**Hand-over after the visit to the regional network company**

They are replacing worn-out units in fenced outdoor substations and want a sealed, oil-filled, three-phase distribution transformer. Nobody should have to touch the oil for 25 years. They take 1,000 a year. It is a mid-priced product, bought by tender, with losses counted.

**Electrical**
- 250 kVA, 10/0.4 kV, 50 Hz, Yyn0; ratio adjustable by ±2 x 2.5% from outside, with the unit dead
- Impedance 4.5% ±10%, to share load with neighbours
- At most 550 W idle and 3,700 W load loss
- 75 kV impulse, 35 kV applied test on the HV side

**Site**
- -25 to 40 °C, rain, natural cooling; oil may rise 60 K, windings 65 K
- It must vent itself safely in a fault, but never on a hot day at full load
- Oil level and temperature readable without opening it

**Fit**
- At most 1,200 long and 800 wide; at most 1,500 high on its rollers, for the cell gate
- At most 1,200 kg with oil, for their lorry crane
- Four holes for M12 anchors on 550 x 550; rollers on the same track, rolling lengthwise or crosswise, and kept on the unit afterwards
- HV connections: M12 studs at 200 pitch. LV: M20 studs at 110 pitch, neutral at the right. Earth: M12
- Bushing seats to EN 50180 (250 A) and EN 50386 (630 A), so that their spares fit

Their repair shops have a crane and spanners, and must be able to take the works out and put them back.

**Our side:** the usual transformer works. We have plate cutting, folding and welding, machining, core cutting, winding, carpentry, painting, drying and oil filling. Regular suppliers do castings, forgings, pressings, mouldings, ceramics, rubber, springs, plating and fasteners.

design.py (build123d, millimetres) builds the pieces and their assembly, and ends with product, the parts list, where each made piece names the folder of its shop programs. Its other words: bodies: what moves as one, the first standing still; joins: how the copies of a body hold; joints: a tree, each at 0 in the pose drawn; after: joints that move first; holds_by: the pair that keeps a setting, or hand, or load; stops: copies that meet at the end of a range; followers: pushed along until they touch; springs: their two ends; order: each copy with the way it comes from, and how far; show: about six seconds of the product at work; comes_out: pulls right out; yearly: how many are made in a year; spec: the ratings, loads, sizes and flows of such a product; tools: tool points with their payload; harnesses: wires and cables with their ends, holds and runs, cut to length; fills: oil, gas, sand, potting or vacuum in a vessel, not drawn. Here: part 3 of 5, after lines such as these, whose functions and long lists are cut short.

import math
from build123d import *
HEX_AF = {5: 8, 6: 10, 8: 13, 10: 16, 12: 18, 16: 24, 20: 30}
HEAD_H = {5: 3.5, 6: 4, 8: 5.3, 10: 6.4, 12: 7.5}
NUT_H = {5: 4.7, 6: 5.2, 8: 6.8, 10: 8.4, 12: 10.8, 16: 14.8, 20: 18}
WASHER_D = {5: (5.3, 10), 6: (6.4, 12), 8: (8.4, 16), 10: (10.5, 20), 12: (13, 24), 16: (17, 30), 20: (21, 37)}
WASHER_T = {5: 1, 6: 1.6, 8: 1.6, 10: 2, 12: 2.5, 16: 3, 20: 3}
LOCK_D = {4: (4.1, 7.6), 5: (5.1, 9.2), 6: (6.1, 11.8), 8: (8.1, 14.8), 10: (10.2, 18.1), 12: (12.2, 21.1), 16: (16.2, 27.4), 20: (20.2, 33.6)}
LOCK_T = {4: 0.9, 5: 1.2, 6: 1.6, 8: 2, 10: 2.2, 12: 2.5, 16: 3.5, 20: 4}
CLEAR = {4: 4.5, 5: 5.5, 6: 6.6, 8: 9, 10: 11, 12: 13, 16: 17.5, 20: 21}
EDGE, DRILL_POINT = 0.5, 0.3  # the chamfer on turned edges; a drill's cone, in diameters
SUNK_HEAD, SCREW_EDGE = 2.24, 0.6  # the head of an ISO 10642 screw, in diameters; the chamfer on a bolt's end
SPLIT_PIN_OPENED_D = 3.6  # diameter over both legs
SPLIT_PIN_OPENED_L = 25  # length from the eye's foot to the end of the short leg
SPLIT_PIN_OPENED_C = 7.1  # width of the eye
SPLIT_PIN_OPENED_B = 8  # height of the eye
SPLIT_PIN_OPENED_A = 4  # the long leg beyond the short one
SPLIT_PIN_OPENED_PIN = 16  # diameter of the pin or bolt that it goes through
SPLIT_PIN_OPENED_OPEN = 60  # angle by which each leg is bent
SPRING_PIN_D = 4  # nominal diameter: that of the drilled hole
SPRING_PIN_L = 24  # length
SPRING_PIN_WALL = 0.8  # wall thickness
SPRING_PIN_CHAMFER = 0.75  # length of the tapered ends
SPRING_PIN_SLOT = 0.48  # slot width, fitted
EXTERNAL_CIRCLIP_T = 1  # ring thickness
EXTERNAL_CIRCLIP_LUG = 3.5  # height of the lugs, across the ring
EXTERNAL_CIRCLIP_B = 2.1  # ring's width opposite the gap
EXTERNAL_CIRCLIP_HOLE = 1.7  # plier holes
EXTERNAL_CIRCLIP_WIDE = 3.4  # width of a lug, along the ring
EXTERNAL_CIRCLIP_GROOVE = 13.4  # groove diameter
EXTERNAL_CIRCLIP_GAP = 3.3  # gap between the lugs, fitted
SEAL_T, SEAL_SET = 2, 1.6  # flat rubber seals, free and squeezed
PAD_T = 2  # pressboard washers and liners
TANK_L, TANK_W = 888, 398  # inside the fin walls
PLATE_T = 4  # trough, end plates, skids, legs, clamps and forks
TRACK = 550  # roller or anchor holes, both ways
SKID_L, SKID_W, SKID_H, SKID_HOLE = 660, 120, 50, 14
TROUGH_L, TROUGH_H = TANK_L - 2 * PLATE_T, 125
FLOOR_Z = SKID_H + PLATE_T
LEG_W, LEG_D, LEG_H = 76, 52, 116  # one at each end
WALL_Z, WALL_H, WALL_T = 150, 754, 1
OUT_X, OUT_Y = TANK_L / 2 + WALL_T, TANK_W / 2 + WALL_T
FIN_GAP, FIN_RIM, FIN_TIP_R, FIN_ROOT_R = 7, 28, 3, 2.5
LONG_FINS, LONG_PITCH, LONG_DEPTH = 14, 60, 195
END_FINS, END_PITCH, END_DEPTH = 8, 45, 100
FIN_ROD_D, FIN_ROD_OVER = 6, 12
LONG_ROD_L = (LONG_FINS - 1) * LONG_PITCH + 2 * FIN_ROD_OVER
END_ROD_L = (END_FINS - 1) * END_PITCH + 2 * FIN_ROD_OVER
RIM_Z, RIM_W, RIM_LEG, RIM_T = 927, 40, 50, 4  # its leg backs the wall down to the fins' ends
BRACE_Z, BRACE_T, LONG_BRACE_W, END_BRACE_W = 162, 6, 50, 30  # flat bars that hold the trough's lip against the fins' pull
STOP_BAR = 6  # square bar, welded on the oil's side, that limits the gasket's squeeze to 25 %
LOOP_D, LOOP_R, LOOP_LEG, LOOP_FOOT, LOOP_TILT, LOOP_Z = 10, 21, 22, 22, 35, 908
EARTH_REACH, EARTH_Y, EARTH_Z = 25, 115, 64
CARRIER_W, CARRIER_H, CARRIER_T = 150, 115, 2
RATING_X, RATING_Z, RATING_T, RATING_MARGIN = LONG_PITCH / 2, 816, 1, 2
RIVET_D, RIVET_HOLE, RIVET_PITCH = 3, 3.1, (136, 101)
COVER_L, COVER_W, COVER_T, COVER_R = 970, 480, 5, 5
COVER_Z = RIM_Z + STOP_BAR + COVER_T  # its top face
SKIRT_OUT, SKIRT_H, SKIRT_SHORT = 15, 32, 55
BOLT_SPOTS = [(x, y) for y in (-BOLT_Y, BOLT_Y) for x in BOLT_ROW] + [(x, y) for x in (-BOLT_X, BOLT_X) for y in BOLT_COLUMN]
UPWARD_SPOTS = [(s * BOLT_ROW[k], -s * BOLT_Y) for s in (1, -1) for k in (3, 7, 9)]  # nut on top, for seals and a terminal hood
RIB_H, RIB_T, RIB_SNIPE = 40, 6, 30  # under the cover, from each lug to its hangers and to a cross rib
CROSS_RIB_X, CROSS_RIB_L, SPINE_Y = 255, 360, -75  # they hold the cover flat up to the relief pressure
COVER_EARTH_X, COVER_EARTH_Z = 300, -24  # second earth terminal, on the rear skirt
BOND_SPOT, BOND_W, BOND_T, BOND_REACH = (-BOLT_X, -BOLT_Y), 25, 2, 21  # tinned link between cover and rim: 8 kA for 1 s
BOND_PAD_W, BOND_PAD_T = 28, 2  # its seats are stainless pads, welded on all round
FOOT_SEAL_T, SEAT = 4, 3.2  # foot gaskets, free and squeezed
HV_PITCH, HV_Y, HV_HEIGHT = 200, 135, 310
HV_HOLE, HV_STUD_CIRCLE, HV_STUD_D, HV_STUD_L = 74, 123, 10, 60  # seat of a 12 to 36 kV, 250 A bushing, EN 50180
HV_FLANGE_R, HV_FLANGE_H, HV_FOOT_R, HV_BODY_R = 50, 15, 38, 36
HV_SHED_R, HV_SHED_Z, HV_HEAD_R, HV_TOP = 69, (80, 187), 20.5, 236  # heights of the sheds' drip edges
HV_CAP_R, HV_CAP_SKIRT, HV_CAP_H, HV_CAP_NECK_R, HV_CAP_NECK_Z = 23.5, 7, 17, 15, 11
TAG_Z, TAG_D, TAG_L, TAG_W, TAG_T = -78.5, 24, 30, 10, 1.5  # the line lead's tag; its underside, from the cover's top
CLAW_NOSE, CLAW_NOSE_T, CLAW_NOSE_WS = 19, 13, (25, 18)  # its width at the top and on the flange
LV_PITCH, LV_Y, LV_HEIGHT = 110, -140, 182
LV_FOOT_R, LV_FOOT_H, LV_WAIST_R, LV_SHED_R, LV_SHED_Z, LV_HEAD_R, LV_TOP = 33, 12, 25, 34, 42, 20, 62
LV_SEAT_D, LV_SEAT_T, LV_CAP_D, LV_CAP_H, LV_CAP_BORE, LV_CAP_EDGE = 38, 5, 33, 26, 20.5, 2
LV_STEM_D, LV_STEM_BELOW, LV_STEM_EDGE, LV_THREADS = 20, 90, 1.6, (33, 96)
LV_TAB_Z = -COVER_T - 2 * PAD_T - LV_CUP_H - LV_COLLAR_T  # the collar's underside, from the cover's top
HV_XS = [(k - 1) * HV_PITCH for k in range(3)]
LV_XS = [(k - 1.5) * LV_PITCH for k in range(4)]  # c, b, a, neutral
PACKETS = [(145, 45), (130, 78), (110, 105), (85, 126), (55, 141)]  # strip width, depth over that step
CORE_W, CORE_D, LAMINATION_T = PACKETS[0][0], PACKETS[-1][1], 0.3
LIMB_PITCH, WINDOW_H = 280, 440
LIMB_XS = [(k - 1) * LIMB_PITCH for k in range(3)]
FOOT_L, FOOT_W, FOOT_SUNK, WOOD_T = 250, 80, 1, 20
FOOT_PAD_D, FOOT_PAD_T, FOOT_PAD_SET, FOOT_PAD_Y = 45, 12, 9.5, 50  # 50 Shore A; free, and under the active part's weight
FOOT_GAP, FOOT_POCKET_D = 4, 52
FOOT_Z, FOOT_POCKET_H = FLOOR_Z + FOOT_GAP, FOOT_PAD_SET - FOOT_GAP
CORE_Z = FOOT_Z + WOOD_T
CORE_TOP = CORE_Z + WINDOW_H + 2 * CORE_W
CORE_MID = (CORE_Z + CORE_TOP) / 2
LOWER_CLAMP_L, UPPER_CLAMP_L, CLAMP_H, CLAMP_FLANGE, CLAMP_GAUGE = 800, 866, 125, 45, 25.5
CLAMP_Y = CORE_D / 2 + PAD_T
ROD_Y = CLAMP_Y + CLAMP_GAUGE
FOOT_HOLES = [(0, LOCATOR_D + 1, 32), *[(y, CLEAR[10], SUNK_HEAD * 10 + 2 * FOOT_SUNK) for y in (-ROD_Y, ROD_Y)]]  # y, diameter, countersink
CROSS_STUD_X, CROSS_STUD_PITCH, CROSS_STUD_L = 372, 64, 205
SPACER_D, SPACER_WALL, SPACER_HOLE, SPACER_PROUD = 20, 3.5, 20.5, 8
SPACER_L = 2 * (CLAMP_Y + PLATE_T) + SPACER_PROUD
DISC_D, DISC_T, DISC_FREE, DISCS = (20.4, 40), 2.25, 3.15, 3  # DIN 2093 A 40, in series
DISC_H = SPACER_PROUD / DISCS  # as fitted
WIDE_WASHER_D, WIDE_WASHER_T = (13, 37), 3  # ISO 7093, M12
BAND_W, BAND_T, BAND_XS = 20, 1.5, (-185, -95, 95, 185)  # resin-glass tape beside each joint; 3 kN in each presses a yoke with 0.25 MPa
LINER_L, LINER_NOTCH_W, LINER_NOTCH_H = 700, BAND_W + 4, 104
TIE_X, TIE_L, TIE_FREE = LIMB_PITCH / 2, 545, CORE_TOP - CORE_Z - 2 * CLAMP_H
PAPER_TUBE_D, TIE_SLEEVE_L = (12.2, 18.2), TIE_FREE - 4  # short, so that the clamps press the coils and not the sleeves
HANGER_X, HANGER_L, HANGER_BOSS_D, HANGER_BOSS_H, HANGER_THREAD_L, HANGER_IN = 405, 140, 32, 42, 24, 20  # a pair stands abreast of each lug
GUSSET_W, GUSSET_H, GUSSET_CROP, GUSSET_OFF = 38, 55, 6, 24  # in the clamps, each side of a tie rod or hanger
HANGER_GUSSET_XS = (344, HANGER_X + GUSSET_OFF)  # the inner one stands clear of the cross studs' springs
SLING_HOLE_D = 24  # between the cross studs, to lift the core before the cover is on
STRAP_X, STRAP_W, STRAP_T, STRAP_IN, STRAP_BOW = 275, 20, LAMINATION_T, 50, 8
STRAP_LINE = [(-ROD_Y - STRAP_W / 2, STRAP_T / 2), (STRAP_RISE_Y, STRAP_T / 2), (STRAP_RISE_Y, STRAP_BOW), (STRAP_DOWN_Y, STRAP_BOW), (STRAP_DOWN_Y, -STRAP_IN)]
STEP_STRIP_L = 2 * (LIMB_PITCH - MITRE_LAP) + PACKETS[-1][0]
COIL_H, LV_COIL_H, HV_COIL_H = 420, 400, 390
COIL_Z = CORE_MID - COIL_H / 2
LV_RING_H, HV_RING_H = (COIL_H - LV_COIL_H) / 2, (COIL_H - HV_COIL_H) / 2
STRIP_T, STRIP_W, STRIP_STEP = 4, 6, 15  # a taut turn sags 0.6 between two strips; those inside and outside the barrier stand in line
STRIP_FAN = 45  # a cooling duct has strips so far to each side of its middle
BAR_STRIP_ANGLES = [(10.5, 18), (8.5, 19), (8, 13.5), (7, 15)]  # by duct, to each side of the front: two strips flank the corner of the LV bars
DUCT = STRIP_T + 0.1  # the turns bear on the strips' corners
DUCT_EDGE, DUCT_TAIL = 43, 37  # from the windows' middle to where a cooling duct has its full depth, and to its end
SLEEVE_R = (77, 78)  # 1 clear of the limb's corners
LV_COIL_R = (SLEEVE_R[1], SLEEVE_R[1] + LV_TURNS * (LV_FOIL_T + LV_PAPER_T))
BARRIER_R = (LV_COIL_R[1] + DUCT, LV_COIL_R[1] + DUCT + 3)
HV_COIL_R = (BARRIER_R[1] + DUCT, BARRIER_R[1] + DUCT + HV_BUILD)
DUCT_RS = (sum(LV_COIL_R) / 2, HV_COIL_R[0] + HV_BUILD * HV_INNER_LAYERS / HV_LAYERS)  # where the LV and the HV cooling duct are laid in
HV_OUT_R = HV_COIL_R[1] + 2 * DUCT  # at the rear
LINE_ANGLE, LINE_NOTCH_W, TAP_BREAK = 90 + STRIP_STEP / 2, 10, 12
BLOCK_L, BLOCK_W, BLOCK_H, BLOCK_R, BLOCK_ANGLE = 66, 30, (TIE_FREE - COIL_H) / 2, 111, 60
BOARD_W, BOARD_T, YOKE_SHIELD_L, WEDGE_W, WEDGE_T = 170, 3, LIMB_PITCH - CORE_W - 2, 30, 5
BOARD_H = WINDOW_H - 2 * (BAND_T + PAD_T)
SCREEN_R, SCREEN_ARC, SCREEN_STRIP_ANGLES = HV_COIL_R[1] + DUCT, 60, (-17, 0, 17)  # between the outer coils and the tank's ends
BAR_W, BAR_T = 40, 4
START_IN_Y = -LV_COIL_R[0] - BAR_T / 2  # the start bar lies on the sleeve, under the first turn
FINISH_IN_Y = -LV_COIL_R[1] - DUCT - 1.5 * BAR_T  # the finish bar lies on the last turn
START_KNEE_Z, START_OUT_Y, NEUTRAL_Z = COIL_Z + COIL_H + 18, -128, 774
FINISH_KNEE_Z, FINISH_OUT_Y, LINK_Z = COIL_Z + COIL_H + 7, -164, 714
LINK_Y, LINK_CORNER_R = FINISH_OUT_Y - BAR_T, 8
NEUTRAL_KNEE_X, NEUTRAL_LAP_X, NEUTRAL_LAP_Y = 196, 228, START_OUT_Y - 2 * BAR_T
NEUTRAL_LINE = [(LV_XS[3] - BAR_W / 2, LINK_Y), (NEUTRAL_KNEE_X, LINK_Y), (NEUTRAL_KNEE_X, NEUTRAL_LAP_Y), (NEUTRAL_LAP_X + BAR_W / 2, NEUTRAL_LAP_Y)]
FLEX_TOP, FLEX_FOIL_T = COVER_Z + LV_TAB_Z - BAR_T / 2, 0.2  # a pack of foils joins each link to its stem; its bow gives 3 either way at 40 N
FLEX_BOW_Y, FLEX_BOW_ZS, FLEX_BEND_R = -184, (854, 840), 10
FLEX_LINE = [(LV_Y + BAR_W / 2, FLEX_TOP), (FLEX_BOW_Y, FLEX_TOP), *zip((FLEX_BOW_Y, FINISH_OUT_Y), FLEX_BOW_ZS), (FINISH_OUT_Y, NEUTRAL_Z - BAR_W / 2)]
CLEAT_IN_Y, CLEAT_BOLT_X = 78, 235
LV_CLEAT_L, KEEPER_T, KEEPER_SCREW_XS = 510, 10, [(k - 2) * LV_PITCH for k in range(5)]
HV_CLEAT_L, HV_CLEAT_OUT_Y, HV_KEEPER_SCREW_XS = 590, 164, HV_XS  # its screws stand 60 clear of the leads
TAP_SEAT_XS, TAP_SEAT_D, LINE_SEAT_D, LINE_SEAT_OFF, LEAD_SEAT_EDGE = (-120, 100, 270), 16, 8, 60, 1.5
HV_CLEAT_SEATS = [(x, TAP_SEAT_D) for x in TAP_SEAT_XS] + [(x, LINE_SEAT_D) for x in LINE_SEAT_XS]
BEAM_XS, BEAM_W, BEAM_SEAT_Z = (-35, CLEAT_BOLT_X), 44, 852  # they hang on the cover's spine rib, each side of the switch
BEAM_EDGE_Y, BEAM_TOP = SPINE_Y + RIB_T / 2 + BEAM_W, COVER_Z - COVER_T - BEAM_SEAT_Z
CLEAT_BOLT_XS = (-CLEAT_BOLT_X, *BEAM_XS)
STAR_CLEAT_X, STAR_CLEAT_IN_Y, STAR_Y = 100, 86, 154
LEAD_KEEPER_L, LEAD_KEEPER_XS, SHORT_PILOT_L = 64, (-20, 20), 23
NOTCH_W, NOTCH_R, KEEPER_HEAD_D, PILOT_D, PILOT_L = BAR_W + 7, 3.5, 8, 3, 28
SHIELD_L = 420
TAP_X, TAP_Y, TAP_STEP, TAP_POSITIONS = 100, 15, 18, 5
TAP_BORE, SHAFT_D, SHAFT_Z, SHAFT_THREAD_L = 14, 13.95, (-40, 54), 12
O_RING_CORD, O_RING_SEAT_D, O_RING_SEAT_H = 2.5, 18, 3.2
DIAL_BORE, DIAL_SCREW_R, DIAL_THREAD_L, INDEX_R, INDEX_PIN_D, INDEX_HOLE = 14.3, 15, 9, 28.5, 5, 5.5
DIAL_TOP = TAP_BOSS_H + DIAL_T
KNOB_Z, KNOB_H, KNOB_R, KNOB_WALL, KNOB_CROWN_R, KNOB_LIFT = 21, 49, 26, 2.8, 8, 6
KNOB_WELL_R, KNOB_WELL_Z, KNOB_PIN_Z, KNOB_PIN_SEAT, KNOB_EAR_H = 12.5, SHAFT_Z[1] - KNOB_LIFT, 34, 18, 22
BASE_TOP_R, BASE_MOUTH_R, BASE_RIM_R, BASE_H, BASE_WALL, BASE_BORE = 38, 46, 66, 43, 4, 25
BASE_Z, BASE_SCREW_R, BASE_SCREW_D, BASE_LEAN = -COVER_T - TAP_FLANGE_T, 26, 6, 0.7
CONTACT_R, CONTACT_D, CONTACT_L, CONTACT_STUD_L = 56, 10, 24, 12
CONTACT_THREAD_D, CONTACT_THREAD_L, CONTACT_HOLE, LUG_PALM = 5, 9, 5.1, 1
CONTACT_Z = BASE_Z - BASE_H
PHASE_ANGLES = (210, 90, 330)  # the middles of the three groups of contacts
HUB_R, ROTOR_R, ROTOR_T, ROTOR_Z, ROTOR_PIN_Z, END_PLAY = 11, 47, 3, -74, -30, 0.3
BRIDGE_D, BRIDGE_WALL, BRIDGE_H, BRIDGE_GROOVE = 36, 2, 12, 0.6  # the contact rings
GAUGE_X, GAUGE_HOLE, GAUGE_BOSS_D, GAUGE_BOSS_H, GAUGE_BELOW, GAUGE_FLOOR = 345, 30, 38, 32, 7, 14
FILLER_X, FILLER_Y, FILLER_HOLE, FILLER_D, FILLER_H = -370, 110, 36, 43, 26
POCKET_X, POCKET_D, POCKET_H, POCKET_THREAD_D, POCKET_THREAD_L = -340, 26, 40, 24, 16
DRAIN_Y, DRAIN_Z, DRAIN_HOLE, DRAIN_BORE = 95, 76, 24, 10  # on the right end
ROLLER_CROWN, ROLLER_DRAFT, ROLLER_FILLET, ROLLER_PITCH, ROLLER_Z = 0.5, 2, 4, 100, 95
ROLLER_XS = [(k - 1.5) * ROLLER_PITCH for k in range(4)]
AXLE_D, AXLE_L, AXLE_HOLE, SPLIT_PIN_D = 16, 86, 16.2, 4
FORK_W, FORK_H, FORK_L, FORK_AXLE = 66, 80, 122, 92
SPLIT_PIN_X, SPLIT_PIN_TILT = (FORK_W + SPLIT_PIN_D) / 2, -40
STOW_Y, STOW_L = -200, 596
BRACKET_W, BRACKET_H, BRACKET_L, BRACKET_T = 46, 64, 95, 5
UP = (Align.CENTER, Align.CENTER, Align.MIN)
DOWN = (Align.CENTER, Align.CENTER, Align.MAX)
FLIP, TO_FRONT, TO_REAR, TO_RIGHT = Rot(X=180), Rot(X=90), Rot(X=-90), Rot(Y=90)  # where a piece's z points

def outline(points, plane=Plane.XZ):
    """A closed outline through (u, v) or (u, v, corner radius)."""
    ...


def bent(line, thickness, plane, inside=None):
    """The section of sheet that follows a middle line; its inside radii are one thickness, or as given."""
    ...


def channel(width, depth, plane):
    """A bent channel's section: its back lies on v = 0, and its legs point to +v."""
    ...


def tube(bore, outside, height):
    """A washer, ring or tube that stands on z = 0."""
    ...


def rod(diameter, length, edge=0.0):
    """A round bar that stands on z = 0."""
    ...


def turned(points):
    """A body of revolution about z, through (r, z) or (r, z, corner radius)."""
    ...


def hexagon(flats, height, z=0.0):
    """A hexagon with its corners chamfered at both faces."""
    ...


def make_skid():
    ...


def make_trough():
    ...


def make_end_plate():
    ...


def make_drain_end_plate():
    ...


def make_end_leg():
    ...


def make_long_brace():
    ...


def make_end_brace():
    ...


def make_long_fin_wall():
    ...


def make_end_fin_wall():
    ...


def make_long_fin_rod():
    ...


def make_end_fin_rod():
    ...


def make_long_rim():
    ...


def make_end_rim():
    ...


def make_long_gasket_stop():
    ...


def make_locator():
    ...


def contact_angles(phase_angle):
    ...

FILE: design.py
def yoke_clamp(length, outer_holes, inner_holes=()):
    """A channel with its web on y = 0. The outer flange lies on z = 0; the inner one bears on the coil blocks. Holes are (diameter, x)."""
    with BuildPart() as clamp:
        extrude(channel(CLAMP_H, CLAMP_FLANGE, Plane((0, 0, CLAMP_H / 2), x_dir=(0, 0, -1), z_dir=(1, 0, 0))), length / 2, both=True)
        for z, holes in ((0, outer_holes), (CLAMP_H, [(CLEAR[12], TIE_X), *inner_holes])):
            for diameter, x in holes:
                with Locations((-x, CLAMP_GAUGE, z), (x, CLAMP_GAUGE, z)):
                    Hole(diameter / 2, PLATE_T)
        with Locations(*[Plane.XZ * Pos(x, CLAMP_H / 2) for x in (-CROSS_STUD_X, CROSS_STUD_X)]):
            Hole(SLING_HOLE_D / 2)
            with GridLocations(0, CROSS_STUD_PITCH, 1, 2):
                Hole(SPACER_HOLE / 2)
    return clamp.part


def make_lower_clamp():
    return yoke_clamp(LOWER_CLAMP_L, [(CLEAR[10], LIMB_PITCH)], [(CLEAR[8], STAR_CLEAT_X)])


def make_upper_clamp():
    return yoke_clamp(UPPER_CLAMP_L, [(CLEAR[16], HANGER_X), *[(CLEAR[8], x) for x in (*BEAM_XS, STRAP_X)]])


def make_gusset():
    """It stands on a flange, z = 0, against the web, y = 0; its corner is cropped to clear the bend."""
    crop = GUSSET_CROP
    with BuildPart() as gusset:
        extrude(outline([(crop, 0), (GUSSET_W, 0), (GUSSET_W, crop), (crop, GUSSET_H), (0, GUSSET_H), (0, crop)], Plane.YZ), PLATE_T / 2, both=True)
    return gusset.part


def make_clamp_liner():
    """It is notched for the yoke's bands."""
    behind = (Align.CENTER, Align.MAX, Align.MIN)
    with BuildPart() as liner:
        Box(LINER_L, PAD_T, CLAMP_H, align=behind)
        with Locations(*[(x, 0) for x in BAND_XS]):
            Box(LINER_NOTCH_W, PAD_T, LINER_NOTCH_H, align=behind, mode=Mode.SUBTRACT)
    return liner.part


def make_clamp_spacer():
    return tube(SPACER_D - 2 * SPACER_WALL, SPACER_D, SPACER_L)


def step_section():
    """(y, z) from a yoke's axis: what its steps leave free between the narrowest packet and the widest."""
    steps = [(depth / 2, width / 2) for width, depth in PACKETS]
    stairs = [corner for (y, z), (_, lower) in zip(steps, steps[1:]) for corner in ((y, z), (y, lower))]
    return [*stairs, steps[-1], (CORE_D / 2, CORE_W / 2)]


def make_step_strip():
    """It fills a yoke's outer steps, so that the clamp presses and the feet carry every packet."""
    with BuildPart() as strip:
        extrude(outline(step_section(), Plane.YZ), STEP_STRIP_L / 2, both=True)
    return strip.part


def make_yoke_band():
    """It is wound round a yoke and its step strips, which lie toward +y."""
    half = [*[(depth / 2, -width / 2) for width, depth in PACKETS], (CORE_D / 2, CORE_W / 2)]
    girth = outline(half + [(-x, y) for x, y in reversed(half)], Plane.XY)
    with BuildPart() as band:
        with BuildSketch():
            offset(girth, BAND_T)
            add(girth, mode=Mode.SUBTRACT)
        extrude(amount=BAND_W / 2, both=True)
    return band.part


def make_core_foot():
    """Its underside lies on z = 0."""
    with BuildPart() as foot:
        Box(FOOT_W, FOOT_L, WOOD_T, align=UP)
        for y, diameter, mouth in FOOT_HOLES:
            with Locations(Pos(Y=y) * Rot(X=180)):
                CounterSinkHole(diameter / 2, mouth / 2, counter_sink_angle=90)
        with Locations((0, -FOOT_PAD_Y), (0, FOOT_PAD_Y)):
            Cylinder(FOOT_POCKET_D / 2, FOOT_POCKET_H, align=UP, mode=Mode.SUBTRACT)
    return foot.part


def make_foot_pad():
    return rod(FOOT_PAD_D, FOOT_PAD_T)


def make_tie_sleeve():
    return tube(*PAPER_TUBE_D, TIE_SLEEVE_L)


def make_earth_strap():
    """The core's only earth. The top of yoke and clamp lies on z = 0."""
    with BuildPart() as strap:
        extrude(bent(STRAP_LINE, STRAP_T, Plane.YZ), STRAP_W / 2, both=True)
        with Locations((0, -ROD_Y)):
            Hole(CLEAR[8] / 2)
    return strap.part


# ================================================================ Coils and their insulation
def belt(pulleys):
    """What a taut band encloses that runs anticlockwise over these circles, each a centre and a radius."""
    spans = []
    for (a, a_radius), (b, b_radius) in zip(pulleys, pulleys[1:] + pulleys[:1]):
        lean = math.degrees(math.acos(round((a_radius - b_radius) / (b - a).length, 12)))
        out = (b - a).normalized().rotate(Axis.Z, -lean)
        spans.append((a + out * a_radius, b + out * b_radius, out.rotate(Axis.Z, 90)))
    with BuildSketch() as enclosed:
        with BuildLine():
            for (start, end, heading), (onward, _, _) in zip(spans, spans[1:] + spans[:1]):
                if start != end:
                    Line(start, end)
                if end != onward:
                    TangentArc(end, onward, tangent=heading)
        make_face()
    return enclosed.sketch


def turn_outline(radius, bars, ducts):
    """What a turn of that radius encloses, when so many LV bars and cooling ducts lie under it."""
    lift = ducts * DUCT
    corners = [(Vector(BAR_W / 2, y - BAR_T / 2), radius + lift - laid) for y, laid in ((START_IN_Y, LV_COIL_R[0]), (FINISH_IN_Y, LV_COIL_R[1] + DUCT))]
    right, lifted = corners[:bars][::-1], (Vector(), radius + lift)
    if ducts:
        laid = DUCT_RS[ducts - 1]
        edges = [(Vector(laid + lift, 0).rotate(Axis.Z, angle), radius - laid) for angle in (-DUCT_EDGE, DUCT_EDGE)]
        right += [lifted, edges[0], (Vector(), radius), edges[1]]
    return belt([*right, lifted, *[(Vector(-centre.X, centre.Y), size) for centre, size in reversed(right)]])


def winding(radii, bars, ducts, height):
    """Turns, or the edge strips that are wound in with them, over so many bars and ducts, and with a cooling duct of their own."""
    laid = DUCT_RS[ducts]
    with BuildPart() as wound:
        extrude(turn_outline(radii[1], bars, ducts + 1), height)
        extrude(turn_outline(radii[0], bars, ducts), height, mode=Mode.SUBTRACT)
        with BuildSketch():
            add(turn_outline(laid, bars, ducts + 1))
            Rectangle(2 * HV_OUT_R, 2 * laid * math.sin(math.radians(DUCT_TAIL)), mode=Mode.SUBTRACT)
            add(turn_outline(laid, bars, ducts), mode=Mode.SUBTRACT)
        extrude(amount=height, mode=Mode.SUBTRACT)
    return wound.part


def make_limb_sleeve():
    return tube(2 * SLEEVE_R[0], 2 * SLEEVE_R[1], COIL_H)


def make_lv_coil():
    """All its turns pass over the start bar and under the finish bar."""
    return winding(LV_COIL_R, bars=1, ducts=0, height=LV_COIL_H)


def make_lv_end_ring():
    return winding(LV_COIL_R, bars=1, ducts=0, height=LV_RING_H)


def make_barrier():
    with BuildPart() as barrier:
        extrude(turn_outline(BARRIER_R[1], bars=2, ducts=1), COIL_H)
        extrude(turn_outline(BARRIER_R[0], bars=2, ducts=1), COIL_H, mode=Mode.SUBTRACT)
    return barrier.part


def make_hv_coil():
    return winding(HV_COIL_R, bars=2, ducts=1, height=HV_COIL_H)


def make_hv_end_ring():
    """The inner layers' edge strips leave a gap for the line lead."""
    with BuildPart() as ring:
        add(winding(HV_COIL_R, bars=2, ducts=1, height=HV_RING_H))
        with Locations(Rot(Z=LINE_ANGLE)):
            Box(DUCT_RS[1] + 1.5 * DUCT, LINE_NOTCH_W, HV_RING_H, align=(Align.MIN, Align.CENTER, Align.MIN), mode=Mode.SUBTRACT)
    return ring.part


def make_duct_strip():
    with BuildPart() as strip:
        Box(STRIP_T, STRIP_W, COIL_H, align=(Align.MIN, Align.CENTER, Align.MIN))
    return strip.part


def make_limb_wedge():
    with BuildPart() as wedge:
        Box(WEDGE_W, WEDGE_T, COIL_H, align=(Align.CENTER, Align.MIN, Align.MIN))
    return wedge.part


def make_coil_block():
    with BuildPart() as block:
        Box(BLOCK_L, BLOCK_W, BLOCK_H, align=UP)
    return block.part


def make_phase_board():
    with BuildPart() as board:
        Box(BOARD_T, BOARD_W, BOARD_H)
    return board.part


def make_end_screen():
    """It curves about the coil's axis, and faces +x."""
    with BuildPart() as screen:
        with BuildSketch(Plane.XZ.rotated((0, 0, -SCREEN_ARC / 2))):
            with Locations((SCREEN_R, 0)):
                Rectangle(PAD_T, COIL_H, align=Align.MIN)
        revolve(axis=Axis.Z, revolution_arc=SCREEN_ARC)
    return screen.part


def make_yoke_shield():
    with BuildPart() as shield:
        Box(YOKE_SHIELD_L, BOARD_W, PAD_T, align=UP)
    return shield.part


def make_switch_shield():
    with BuildPart() as shield:
        Box(SHIELD_L, 2 * CLEAT_IN_Y, PAD_T, align=UP)
    return shield.part


# ================================================================ Bars and cleats; y and z as they lie in the tank
def coil_bar_line(inner_y, knee_z, outer_y, bolt_z):
    return [(inner_y, 0), (inner_y, knee_z - COIL_Z), (outer_y, knee_z - COIL_Z), (outer_y, bolt_z + BAR_W / 2 - COIL_Z)]


def coil_bar(inner_y, knee_z, outer_y, bolt_z):
    with BuildPart() as bar:
        extrude(bent(coil_bar_line(inner_y, knee_z, outer_y, bolt_z), BAR_T, Plane.YZ), BAR_W / 2, both=True)
        with Locations(Plane.XZ * Pos(0, bolt_z - COIL_Z)):
            Hole(CLEAR[10] / 2)
    return bar.part


def make_start_bar():
    return coil_bar(START_IN_Y, START_KNEE_Z, START_OUT_Y, NEUTRAL_Z)


def make_finish_bar():
    return coil_bar(FINISH_IN_Y, FINISH_KNEE_Z, FINISH_OUT_Y, LINK_Z)


def make_neutral_bar():
    with BuildPart() as bar:
        Box(2 * LIMB_PITCH + BAR_W, BAR_T, BAR_W)
        with Locations(*[Plane.XZ * Pos(x, 0) for x in (*LIMB_XS, NEUTRAL_LAP_X)]):
            Hole(CLEAR[10] / 2)
    return bar.part


def phase_link(phase):
    """A flat angle from a finish bar to its flexible link, whose bolt is the z axis."""
    run, drop, half = LIMB_XS[phase] - LV_XS[phase], NEUTRAL_Z - LINK_Z, BAR_W / 2
    with BuildPart() as link:
        with BuildSketch() as flat:
            with Locations((0, -drop / 2)):
                Rectangle(BAR_W, drop + BAR_W)
            with Locations((run / 2, -drop)):
                Rectangle(abs(run) + BAR_W, BAR_W)
            fillet(flat.vertices().sort_by_distance((math.copysign(half, run), half - drop))[0], LINK_CORNER_R)
            with Locations((0, 0), (run, -drop)):
                Circle(CLEAR[10] / 2, mode=Mode.SUBTRACT)
        extrude(amount=BAR_T / 2, both=True)
    return link.part


def make_link_c():
    return phase_link(0)


def make_link_b():
    return phase_link(1)


def make_link_a():
    return phase_link(2)


def make_neutral_link():
    with BuildPart() as link:
        extrude(bent(NEUTRAL_LINE, BAR_T, Plane.XY), BAR_W / 2, both=True)
        with Locations(Pos(LV_XS[3], LINK_Y) * TO_FRONT, Pos(NEUTRAL_LAP_X, NEUTRAL_LAP_Y) * TO_FRONT):
            Hole(CLEAR[10] / 2, BAR_T)
    return link.part


def make_flexible_link():
    """Its foils are press-welded into a solid palm at each end, and lie loose in the bow."""
    with BuildPart() as link:
        extrude(bent(FLEX_LINE, BAR_T, Plane.YZ, FLEX_BEND_R), BAR_W / 2, both=True)
        with Locations((0, LV_Y, FLEX_TOP)):
            Hole(CLEAR[LV_STEM_D] / 2, BAR_T)
        with Locations(Pos(0, FINISH_OUT_Y, NEUTRAL_Z) * TO_FRONT):
            Hole(CLEAR[10] / 2, BAR_T)
    return link.part


def make_lv_cleat():
    """Its front edge, with a notch for each flexible link, lies on y = 0."""
    front = FINISH_OUT_Y - BAR_T / 2
    with BuildPart() as cleat:
        with BuildSketch():
            Rectangle(LV_CLEAT_L, -CLEAT_IN_Y - front, align=(Align.CENTER, Align.MIN))
            with Locations(*[(x, 0) for x in LV_XS]):
                RectangleRounded(NOTCH_W, 2 * BAR_T, NOTCH_R, mode=Mode.SUBTRACT)
            with Locations(*[(x, -ROD_Y - front) for x in CLEAT_BOLT_XS]):
                Circle(CLEAR[8] / 2, mode=Mode.SUBTRACT)
        extrude(amount=WOOD_T)
        with Locations(*[Plane.XZ * Pos(x, WOOD_T / 2) for x in KEEPER_SCREW_XS]):
            Hole(PILOT_D / 2, PILOT_L)
    return cleat.part


def make_link_keeper():
    with BuildPart() as keeper:
        Box(LV_CLEAT_L, KEEPER_T, WOOD_T, align=(Align.CENTER, Align.MIN, Align.MIN))
        with Locations(*[Plane.XZ * Pos(x, WOOD_T / 2) for x in KEEPER_SCREW_XS]):
            CounterSinkHole(CLEAR[4] / 2, KEEPER_HEAD_D / 2, counter_sink_angle=90)
    return keeper.part


def lead_board(start, end, width, seats, screw_xs):
    """A board whose edge lies on y = 0, with pilot holes in it for a keeper, and a round-bottomed notch for each seat, (x, diameter)."""
    with BuildPart() as board:
        with BuildSketch():
            with Locations((start, 0)):
                Rectangle(end - start, width, align=(Align.MIN, Align.MAX))
            for x, diameter in seats:
                with Locations((x, 0)):
                    SlotOverall(2 * diameter, diameter, rotation=90, mode=Mode.SUBTRACT)
        extrude(amount=WOOD_T / 2, both=True)
        for x, diameter in seats:
            notch = board.edges().filter_by(lambda edge: diameter / 2 < (edge.center() - (x, 0, edge.center().Z)).length < diameter + EDGE)
            chamfer(notch.filter_by(Plane.XY), LEAD_SEAT_EDGE)
        with Locations(*[Pos(X=x) * TO_REAR for x in screw_xs]):
            Hole(PILOT_D / 2, SHORT_PILOT_L)
    return board.part


def keeper_strip(length, screw_xs):
    """It lies on the edge of a lead board, and has that board's origin."""
    with BuildPart() as keeper:
        Box(length, KEEPER_T, WOOD_T, align=(Align.CENTER, Align.MIN, Align.CENTER))
        with Locations(*[Pos(x, KEEPER_T) * TO_REAR for x in screw_xs]):
            CounterSinkHole(CLEAR[4] / 2, KEEPER_HEAD_D / 2, counter_sink_angle=90)
    return keeper.part


def make_hv_cleat():
    with BuildPart() as cleat:
        add(lead_board(-HV_CLEAT_L / 2, HV_CLEAT_L / 2, HV_CLEAT_OUT_Y - CLEAT_IN_Y, HV_CLEAT_SEATS, HV_KEEPER_SCREW_XS))
        with Locations(*[(x, ROD_Y - HV_CLEAT_OUT_Y) for x in CLEAT_BOLT_XS]):
            Hole(CLEAR[8] / 2)
    return cleat.part


def make_hv_keeper():
    return keeper_strip(HV_CLEAT_L, HV_KEEPER_SCREW_XS)


def make_lead_beam():
    """It holds a bundle of tap leads beside the switch. Its +x end butts against the cover, so that it can't turn on its bolt."""
    with BuildPart() as beam:
        add(lead_board(-LEAD_KEEPER_L / 2, BEAM_TOP, BEAM_W, [(0, TAP_SEAT_D)], LEAD_KEEPER_XS))
        with Locations(Pos(X=BEAM_TOP - RIB_H / 2) * TO_REAR):
            Hole(CLEAR[8] / 2)
    return beam.part


def make_star_cleat():
    """It is bolted to the lower clamp, and holds the star link off it."""
    with BuildPart() as cleat:
        add(lead_board(STAR_CLEAT_IN_Y - STAR_Y, LEAD_KEEPER_L / 2, WOOD_T, [(0, LINE_SEAT_D)], LEAD_KEEPER_XS))
        with Locations(Pos(X=ROD_Y - STAR_Y) * TO_REAR):
            Hole(CLEAR[8] / 2)
    return cleat.part


def make_lead_keeper():
    return keeper_strip(LEAD_KEEPER_L, LEAD_KEEPER_XS)


# ================================================================ Standard parts
def make_bolt(size, length):
    with BuildPart() as bolt:
        Cylinder(size / 2, length, align=DOWN)
        chamfer(bolt.edges().sort_by(Axis.Z)[0], SCREW_EDGE)
        add(hexagon(HEX_AF[size], HEAD_H[size]))
    return bolt.part


def make_nut(size):
    with BuildPart() as nut:
        add(hexagon(HEX_AF[size], NUT_H[size]))
        Hole(size / 2)
    return nut.part


def make_washer(size):
    return tube(*WASHER_D[size], WASHER_T[size])


def make_wide_washer():
    return tube(*WIDE_WASHER_D, WIDE_WASHER_T)


def make_disc_spring():
    """Squeezed to its fitted height, about z = 0; its outer rim is the lower."""
    (inner, outer), half = (diameter / 2 for diameter in DISC_D), DISC_H / 2
    return turned([(outer, -half), (outer, DISC_T - half), (inner, half), (inner, half - DISC_T)])


def make_lock_washer(size):
    with BuildPart() as washer:
        add(tube(*LOCK_D[size], LOCK_T[size]))
        with Locations(Location((LOCK_D[size][1] / 2, 0, LOCK_T[size] / 2), (30, 0, 0))):
            Box(size, 0.6, 4 * LOCK_T[size], mode=Mode.SUBTRACT)
    return washer.part


def make_threaded_rod(size, length):
    with BuildPart() as stud:
        Cylinder(size / 2, length, align=DOWN)
        chamfer(stud.edges().sort_by(Axis.Z)[0], SCREW_EDGE)
    return stud.part


def make_cap_screw(size, length):
    with BuildPart() as screw:
        Cylinder(size / 2, length, align=DOWN)
        Cylinder(0.875 * size, size, align=UP)
        with BuildSketch(Plane.XY.offset(size)):
            RegularPolygon(0.375 * size, 6, major_radius=False)
        extrude(amount=-0.55 * size, mode=Mode.SUBTRACT)
    return screw.part


def make_sunk_screw(size, length, head):
    with BuildPart() as screw:
        revolve(outline([(0, 0), (head / 2, 0), (size / 2, (size - head) / 2), (size / 2, -length), (0, -length)]), Axis.Z)
        with BuildSketch():
            RegularPolygon(0.3 * size, 6, major_radius=False)
        extrude(amount=-0.4 * size, mode=Mode.SUBTRACT)
    return screw.part


def make_rivet():
    grip, shank, head, crown = CARRIER_T + RATING_T, RIVET_D / 2, 0.875 * RIVET_D, 0.6 * RIVET_D
    with BuildPart() as rivet:
        revolve(outline([
            (0, crown), (head, crown, crown - 0.1), (head, 0), (shank, 0),
            (shank, -grip), (head, -grip), (head, -grip - crown, crown - 0.1), (0, -grip - crown),
        ]), Axis.Z)
    return rivet.part


def make_grooved_pin(diameter, length, grooved):
    """Three grooves run from z = 0; their ridges bite 0.3 into a hole of the pin's own size."""
    with BuildPart() as pin:
        add(rod(diameter, length, EDGE))
        with BuildSketch():
            with PolarLocations(diameter / 2, 3, 90):
                Rectangle(diameter / 8, diameter / 8, rotation=45)
        extrude(amount=grooved, mode=Mode.SUBTRACT)
    return pin.part


def make_spring_pin_pin():
    with BuildPart() as pin:
        with Locations((0, 0, -SPRING_PIN_L / 2)):
            Cylinder(SPRING_PIN_D / 2, SPRING_PIN_L)
            chamfer(pin.edges().filter_by(GeomType.CIRCLE), SPRING_PIN_CHAMFER, 0.5 * SPRING_PIN_WALL)
            Cylinder(SPRING_PIN_D / 2 - SPRING_PIN_WALL, SPRING_PIN_L, mode=Mode.SUBTRACT)
        with Locations((0, -SPRING_PIN_D / 2, -SPRING_PIN_L / 2)):
            Box(SPRING_PIN_SLOT, SPRING_PIN_D, SPRING_PIN_L, mode=Mode.SUBTRACT)
    return pin.part


def make_o_ring():
    with BuildPart() as ring:
        Torus((TAP_BORE + O_RING_CORD) / 2, O_RING_CORD / 2)
    return ring.part

def make_external_circlip_ring():
    inner = EXTERNAL_CIRCLIP_GROOVE / 2  # it sits on the groove's floor
    across = EXTERNAL_CIRCLIP_GAP / 2 + EXTERNAL_CIRCLIP_WIDE / 2  # from the middle to a plier hole
    with BuildPart() as ring:
        with BuildSketch() as flat:
            with Locations((0, 0.2 * EXTERNAL_CIRCLIP_B)):
                Circle(inner + 0.8 * EXTERNAL_CIRCLIP_B)  # off centre: the ring thins towards its lugs
            with Locations((-across, -0.6 * inner), (across, -0.6 * inner)):
                Rectangle(EXTERNAL_CIRCLIP_WIDE, inner + EXTERNAL_CIRCLIP_LUG, align=(Align.CENTER, Align.MAX))
            Circle(inner + EXTERNAL_CIRCLIP_LUG, mode=Mode.INTERSECT)
            Circle(inner, mode=Mode.SUBTRACT)
            Rectangle(EXTERNAL_CIRCLIP_GAP, inner + 2 * EXTERNAL_CIRCLIP_LUG, align=(Align.CENTER, Align.MAX), mode=Mode.SUBTRACT)
            fillet(flat.vertices(), 0.15 * EXTERNAL_CIRCLIP_B)
            down = math.sqrt((inner + EXTERNAL_CIRCLIP_LUG - EXTERNAL_CIRCLIP_HOLE) ** 2 - across**2)
            with Locations((-across, -down), (across, -down)):
                Circle(EXTERNAL_CIRCLIP_HOLE / 2, mode=Mode.SUBTRACT)  # for the pliers
        extrude(amount=EXTERNAL_CIRCLIP_T)
    return ring.part


def make_split_pin_opened_pin():
    gap = 0.01 * SPLIT_PIN_OPENED_D  # half the play between the legs
    r = (SPLIT_PIN_OPENED_C - SPLIT_PIN_OPENED_D) / 2 + gap  # inside of the eye
    h = SPLIT_PIN_OPENED_B - SPLIT_PIN_OPENED_C / 2  # its centre
    r_foot = (h * h + gap * gap - r * r) / (2 * (r - gap))
    x, z = (r_foot + gap) * r / (r_foot + r), r_foot * h / (r_foot + r)
    with BuildPart() as pin:
        for side, length in ((1, SPLIT_PIN_OPENED_L + SPLIT_PIN_OPENED_A), (-1, SPLIT_PIN_OPENED_L)):
            with BuildSketch() as section:  # half-round wire, the flat inside
                Circle(SPLIT_PIN_OPENED_D / 2)
                with Locations((side * (gap - SPLIT_PIN_OPENED_D), 0)):
                    Rectangle(2 * SPLIT_PIN_OPENED_D, 2 * SPLIT_PIN_OPENED_D, mode=Mode.SUBTRACT)
            bend, turn = SPLIT_PIN_OPENED_D, math.radians(SPLIT_PIN_OPENED_OPEN)
            x_bent, z_bent = side * (gap + bend - bend * math.cos(turn)), -SPLIT_PIN_OPENED_PIN - bend * math.sin(turn)
            tail = length - SPLIT_PIN_OPENED_PIN - bend * turn
            with BuildLine(Plane.XZ) as leg:
                Line((side * gap, 0), (side * gap, -SPLIT_PIN_OPENED_PIN))
                TangentArc((side * gap, -SPLIT_PIN_OPENED_PIN), (x_bent, z_bent), tangent=(0, -1))
                Line((x_bent, z_bent), (x_bent + side * tail * math.sin(turn), z_bent - tail * math.cos(turn)))
            sweep(section.sketch, path=leg.line)
        with BuildLine(Plane.XZ) as eye_line:
            foot = TangentArc((-gap, 0), (-x, z), tangent=(0, 1))
            eye = TangentArc((-x, z), (x, z), tangent=foot % 1)
            TangentArc((x, z), (gap, 0), tangent=eye % 1)
        sweep(section.sketch, path=eye_line.line)
    return pin.part


# ================================================================ Places
LONG_SIDES, ENDS = [Rot(Z=180), Rot(Z=0)], [Rot(Z=90), Rot(Z=-90)]  # front, rear; left, right


def placed(piece, places, *heights, turn=Rot()):
    """A copy at each place, and at each of the heights along that place's z."""
    return [place * Pos(Z=height) * turn * piece for height in heights or [0] for place in places]


def on_cover(x, y):
    return Pos(x, y, COVER_Z)


def loop_place(sx, sy):
    """A loop lies astride its corner and slopes outward, with its feet on the rim's legs."""
    back = LOOP_R - LOOP_D / math.sqrt(2)
    corner = Pos(sx * (OUT_X + RIM_T), sy * (OUT_Y + RIM_T), LOOP_Z)
    return corner * Rot(Z=math.degrees(math.atan2(sy, sx))) * Pos(X=-back) * Rot(Y=LOOP_TILT)


def strip_places(turn, bar_angles, angles):
    """Strips that lie flat on a turn, at these angles from the coil's front. The first four are those on the edges of the bars."""
    places, wire = [], turn.wire()
    for angle in [side * angle for angle in bar_angles for side in (-1, 1)] + list(angles):
        spot, _ = wire.closest_points(PolarLine((0, 0), LIMB_PITCH, angle - 90))
        along = wire.tangent_at(wire.param_at_point(spot))
        places.append(Location(Plane(spot, x_dir=spot - along * spot.dot(along), z_dir=(0, 0, 1))))
    return places


ROD_ZS = (WALL_Z + FIN_RIM - FIN_ROD_D / 2, WALL_Z + WALL_H - FIN_RIM + FIN_ROD_D / 2)
ROD_BACK = FIN_TIP_R + 0.5
LONG_RODS = [side * Pos(-LONG_ROD_L / 2, OUT_Y + LONG_DEPTH - ROD_BACK, z) * TO_RIGHT for z in ROD_ZS for side in LONG_SIDES]
END_RODS = [end * Pos(-END_ROD_L / 2, OUT_X + END_DEPTH - ROD_BACK, z) * TO_RIGHT for z in ROD_ZS for end in ENDS]
CORNERS = [(sx, sy) for sx in (-1, 1) for sy in (-1, 1)]
RATING = Pos(RATING_X, -OUT_Y - LONG_DEPTH, RATING_Z) * TO_FRONT
RIVETS = [RATING * spot for spot in GridLocations(*RIVET_PITCH, 2, 2)]
EARTH_TABS = [Pos(-TANK_L / 2, EARTH_Y, EARTH_Z), on_cover(COVER_EARTH_X, COVER_W / 2 + SKIRT_OUT) * Pos(Z=COVER_EARTH_Z) * Rot(Z=-90)]
EARTH = [tab * Pos(X=-EARTH_REACH) * FLIP for tab in EARTH_TABS]
DRAIN = Pos(TANK_L / 2, DRAIN_Y, DRAIN_Z) * TO_RIGHT
FORKS = [Pos(x, STOW_Y, ROLLER_Z) * TO_FRONT for x in ROLLER_XS]
AXLES = [Pos(x, STOW_Y - FORK_AXLE, ROLLER_Z) * Rot(X=SPLIT_PIN_TILT) * TO_RIGHT for x in ROLLER_XS]
SPLIT_PINS = [axle * Pos(-AXLE_D / 2, 0, side * SPLIT_PIN_X) * Rot(Y=-90) * Rot(Z=90) for side in (-1, 1) for axle in AXLES]

# A bolted joint's place lies on the face under its nut's washer, and z points toward the nut.
FORK_JOINTS = [Pos(x, STOW_Y + PLATE_T, ROLLER_Z) * TO_REAR for x in ROLLER_XS]
BAR_END_JOINTS = [Pos(x, STOW_Y - BRACKET_T, ROLLER_Z) * TO_FRONT for x in (-TRACK / 2, TRACK / 2)]
SKID_JOINTS = [Pos(x, -TRACK / 2, SKID_H + BRACKET_T) for x in (-TRACK / 2, TRACK / 2)]
STOW_JOINTS = FORK_JOINTS + BAR_END_JOINTS + SKID_JOINTS
STOW_HEADS = [joint * Pos(Z=-2 * PLATE_T) for joint in FORK_JOINTS] + [joint * Pos(Z=-PLATE_T - BRACKET_T) for joint in BAR_END_JOINTS + SKID_JOINTS]
DOWNWARD_SPOTS = [(x, y, BOND_PAD_T + BOND_T if math.dist((x, y), BOND_SPOT) < 1 else 0) for x, y in BOLT_SPOTS if (x, y) not in UPWARD_SPOTS]
DOWNWARD_JOINTS = [Pos(x, y, RIM_Z - RIM_T - strap) * FLIP for x, y, strap in DOWNWARD_SPOTS]
BOND_SEAT, *BOLT_SEATS = [on_cover(x, y) * Pos(Z=strap) for x, y, strap in DOWNWARD_SPOTS]
UPWARD_JOINTS = [on_cover(x, y) for x, y in UPWARD_SPOTS]
FEET = [Pos(x, 0, FOOT_Z) for x in LIMB_XS[::2]]
FOOT_PADS = [foot * Pos(Y=y) for foot in FEET for y in (-FOOT_PAD_Y, FOOT_PAD_Y)]
FOOT_JOINTS = [Pos(sx * LIMB_PITCH, sy * ROD_Y, CORE_Z + PLATE_T) for sx, sy in CORNERS]
YOKE_ZS = (CORE_Z + CORE_W / 2, CORE_TOP - CORE_W / 2)
CLAMP_ZS = (CORE_Z + CLAMP_H / 2, CORE_TOP - CLAMP_H / 2)
CROSS_STUDS = [Pos(sx * CROSS_STUD_X, -SPACER_PROUD / 2, z + sz * CROSS_STUD_PITCH / 2) * TO_FRONT for z in CLAMP_ZS for sx, sz in CORNERS]
CROSS_JOINTS = [stud * end * Pos(Z=SPACER_L / 2) for end in (Rot(), FLIP) for stud in CROSS_STUDS]
DISC_SPRINGS = [stud * Pos(Z=SPACER_L / 2 - SPACER_PROUD + (k + 0.5) * DISC_H) * Rot(X=180 * k) for k in range(DISCS) for stud in CROSS_STUDS]
TIE_RODS = [Pos(sx * TIE_X, sy * ROD_Y, CORE_MID) for sx, sy in CORNERS]
TIE_JOINTS = [tie * end * Pos(Z=TIE_FREE / 2 + PLATE_T) for end in (FLIP, Rot()) for tie in TIE_RODS]
HANGERS = [Pos(sx * HANGER_X, sy * ROD_Y) for sy, sx in CORNERS]
HANGER_JOINTS = [hanger * face for face in (Pos(Z=CORE_TOP), Pos(Z=CORE_TOP - PLATE_T) * FLIP) for hanger in HANGERS]
HANGER_BOSS_Z = COVER_Z - COVER_T - HANGER_BOSS_H
HV_CLEAT = Pos(0, HV_CLEAT_OUT_Y, CORE_TOP + WOOD_T / 2)
STAR_CLEATS = [Pos(x, STAR_Y, CORE_Z + CLAMP_H + WOOD_T) * Location(Plane.YZ) for x in (-STAR_CLEAT_X, STAR_CLEAT_X)]
BEAMS = [Pos(x, BEAM_EDGE_Y, BEAM_SEAT_Z) * Rot(Y=-90) for x in BEAM_XS]
SHORT_SCREWS = [board * Pos(x, KEEPER_T) * TO_REAR for board in STAR_CLEATS + BEAMS for x in LEAD_KEEPER_XS]
SHORT_SCREWS += [HV_CLEAT * Pos(x, KEEPER_T) * TO_REAR for x in HV_KEEPER_SCREW_XS]
CLEAT_JOINTS = [Pos(x, ROD_Y, CORE_Z + CLAMP_H - PLATE_T) * FLIP for x in (-STAR_CLEAT_X, STAR_CLEAT_X)]
CLEAT_JOINTS += [Pos(x, y, CORE_TOP - PLATE_T) * FLIP for x in CLEAT_BOLT_XS for y in (-ROD_Y, ROD_Y)]
BEAM_JOINTS = [Pos(x, SPINE_Y - RIB_T / 2, COVER_Z - COVER_T - RIB_H / 2) * TO_FRONT for x in BEAM_XS]
CLEAT_GRIP, BEAM_GRIP = PLATE_T + WOOD_T + WASHER_T[8], RIB_T + BEAM_W + WASHER_T[8]
STRAP_JOINT = [Pos(STRAP_X, -ROD_Y, CORE_TOP - PLATE_T) * FLIP]
LAP_SPOTS = [(x, START_OUT_Y, NEUTRAL_Z) for x in LIMB_XS] + [(NEUTRAL_LAP_X, START_OUT_Y - BAR_T, NEUTRAL_Z)]
LAP_SPOTS += [(x, FINISH_OUT_Y, LINK_Z) for x in LIMB_XS] + [(x, FINISH_OUT_Y, NEUTRAL_Z) for x in LV_XS]
LAP_JOINTS = [Pos(x, y + BAR_T / 2, z) * TO_REAR for x, y, z in LAP_SPOTS]
KEEPER_Y = FINISH_OUT_Y - BAR_T / 2 - KEEPER_T

LOWER_CLAMPS = [side * Pos(0, CLAMP_Y, CORE_Z) for side in LONG_SIDES]
UPPER_CLAMPS = [side * Pos(0, CLAMP_Y, CORE_TOP) * Rot(Y=180) for side in LONG_SIDES]
TIE_GUSSETS = [Pos(sx * TIE_X + side * GUSSET_OFF, PLATE_T, PLATE_T) for sx, side in CORNERS]
HANGER_GUSSETS = [Pos(sx * x, PLATE_T, PLATE_T) for sx in (-1, 1) for x in HANGER_GUSSET_XS]
GUSSETS = [clamp * Pos(Z=CLAMP_H) * Rot(Y=180) * spot for clamp in LOWER_CLAMPS + UPPER_CLAMPS for spot in TIE_GUSSETS]
GUSSETS += [clamp * spot for clamp in UPPER_CLAMPS for spot in HANGER_GUSSETS]
STEP_STRIPS = [Pos(Z=z) * side * turn for z, turn in zip(YOKE_ZS, (Rot(Y=180), Rot())) for side in LONG_SIDES]
BANDS = [Pos(x, 0, z) * turn * Location(Plane.YZ) for z, turn in zip(YOKE_ZS, (FLIP, Rot())) for x in BAND_XS]
WINDOWS = [Pos(x, 0, CORE_MID) for x in (-TIE_X, TIE_X)]
COILS = [Pos(x, 0, COIL_Z) for x in LIMB_XS]
MAIN_ANGLES = range(2 * STRIP_STEP, 360 - STRIP_STEP, STRIP_STEP)
COOLING_ANGLES = [angle for angle in MAIN_ANGLES if not STRIP_FAN < angle % 180 < 180 - STRIP_FAN]
STRIP_SETS = [  # from the limb outward
    strip_places(turn_outline(DUCT_RS[0], bars=1, ducts=0), BAR_STRIP_ANGLES[0], COOLING_ANGLES),
    strip_places(turn_outline(LV_COIL_R[1], bars=2, ducts=1), BAR_STRIP_ANGLES[1], MAIN_ANGLES),
    strip_places(turn_outline(BARRIER_R[1], bars=2, ducts=1), BAR_STRIP_ANGLES[2], MAIN_ANGLES),
    strip_places(turn_outline(DUCT_RS[1], bars=2, ducts=1), BAR_STRIP_ANGLES[3], COOLING_ANGLES),
]
DUCT_STRIPS = [coil * spot for coil in COILS for spots in STRIP_SETS for spot in spots]
SCREENS = [COILS[0] * Rot(Z=180), COILS[-1]]
SCREEN_STRIPS = [screen * Rot(Z=angle) * Pos(X=HV_COIL_R[1]) for screen in SCREENS for angle in SCREEN_STRIP_ANGLES]
BLOCKS = [coil * Rot(Z=half + side * BLOCK_ANGLE) * Pos(X=BLOCK_R) for coil in COILS for half in (0, 180) for side in (-1, 1)]

HV_SEATS = [on_cover(x, HV_Y) * Pos(Z=SEAT) for x in HV_XS]
HV_STUDS = [on_cover(x, HV_Y) * spot for x in HV_XS for spot in PolarLocations(HV_STUD_CIRCLE / 2, 4, 45)]
RING_Z = SEAT + HV_FLANGE_H + CLAW_NOSE_T
HV_NUT_Z = HV_TOP + PAD_T + HV_CAP_H
HV_WASHER_Z = HV_NUT_Z + 2 * NUT_H[12]
LINE_JOINTS = [on_cover(x, HV_Y) * Pos(Z=TAG_Z) * FLIP for x in HV_XS]
LV_SEATS = [on_cover(x, LV_Y) * Pos(Z=SEAT) for x in LV_XS]
LV_COLLARS = [on_cover(x, LV_Y) * Pos(Z=LV_TAB_Z) for x in LV_XS]
STEM_JOINTS = [collar * Pos(Z=-BAR_T) * FLIP for collar in LV_COLLARS]
LV_CAP_Z = LV_TOP + SEAL_SET + LV_SEAT_T
LV_WASHER_Z = LV_CAP_Z + LV_CAP_H + NUT_H[20]
LV_TOP_NUT_Z = LV_WASHER_Z + 2 * WASHER_T[20]

TAP = on_cover(TAP_X, TAP_Y)
DIAL_JOINTS = [TAP * spot * Pos(Z=DIAL_TOP) for spot in PolarLocations(DIAL_SCREW_R, 2)]
BASE_JOINTS = [TAP * spot * Pos(Z=BASE_Z - BASE_WALL) * FLIP for spot in PolarLocations(BASE_SCREW_R, 3, PHASE_ANGLES[0])]
CONTACTS = [TAP * Rot(Z=turn) * Pos(CONTACT_R, 0, CONTACT_Z) for angle in PHASE_ANGLES for turn in contact_angles(angle)]
TAP_JOINTS = [contact * Pos(Z=-CONTACT_L - LUG_PALM) * FLIP for contact in CONTACTS]
SPOKES = [TAP * Rot(Z=angle) * Pos(Z=ROTOR_Z + BRIDGE_H / 2) * TO_RIGHT for angle in PHASE_ANGLES]  # z points outward
PIN_TOP = KNOB_Z + KNOB_PIN_SEAT
GAUGE = on_cover(GAUGE_X, LV_Y)
DOME = GAUGE * Pos(Z=GAUGE_BOSS_H + SEAL_SET)
FILLER = on_cover(FILLER_X, FILLER_Y)
RELIEF = FILLER * Pos(Z=FILLER_H)
POCKET = on_cover(POCKET_X, LV_Y)

if __name__ == "__main__":
    assembly = Compound(children=[
        Pos(Z=SKID_H) * make_trough(),  # Trough-1
        Pos(-(TANK_L - PLATE_T) / 2, 0, SKID_H) * make_end_plate(),  # End plate-1
        Pos((TANK_L - PLATE_T) / 2, 0, SKID_H) * make_drain_end_plate(),  # Drain end plate-1
        *placed(make_skid(), [side * Pos(X=-TRACK / 2) for side in LONG_SIDES[::-1]]),  # Skid
        *placed(make_end_leg(), [end * Pos(Y=TANK_L / 2 + LEG_D) * Rot(Z=180) for end in ENDS]),  # End leg
        *placed(make_locator(), [Pos(x, 0, FLOOR_Z) for x in LIMB_XS[::2]]),  # Locator
        *placed(make_long_brace(), [side * Pos(0, TANK_W / 2 - PLATE_T, BRACE_Z) for side in LONG_SIDES]),  # Long brace
        *placed(make_end_brace(), [end * Pos(0, TROUGH_L / 2, BRACE_Z) for end in ENDS]),  # End brace
        *placed(make_long_fin_wall(), [side * Pos(0, TANK_W / 2, WALL_Z) for side in LONG_SIDES]),  # Long fin wall
        *placed(make_end_fin_wall(), [end * Pos(0, TANK_L / 2, WALL_Z) for end in ENDS]),  # End fin wall
        *placed(make_long_fin_rod(), LONG_RODS),  # Long fin rod
        *placed(make_end_fin_rod(), END_RODS),  # End fin rod
        *placed(make_long_rim(), [side * Pos(0, OUT_Y, RIM_Z) for side in LONG_SIDES]),  # Long rim
        *placed(make_end_rim(), [end * Pos(0, OUT_X, RIM_Z) for end in ENDS]),  # End rim
        *placed(make_long_gasket_stop(), [side * Pos(0, OUT_Y + STOP_BAR / 2, RIM_Z) for side in LONG_SIDES]),  # Long gasket stop
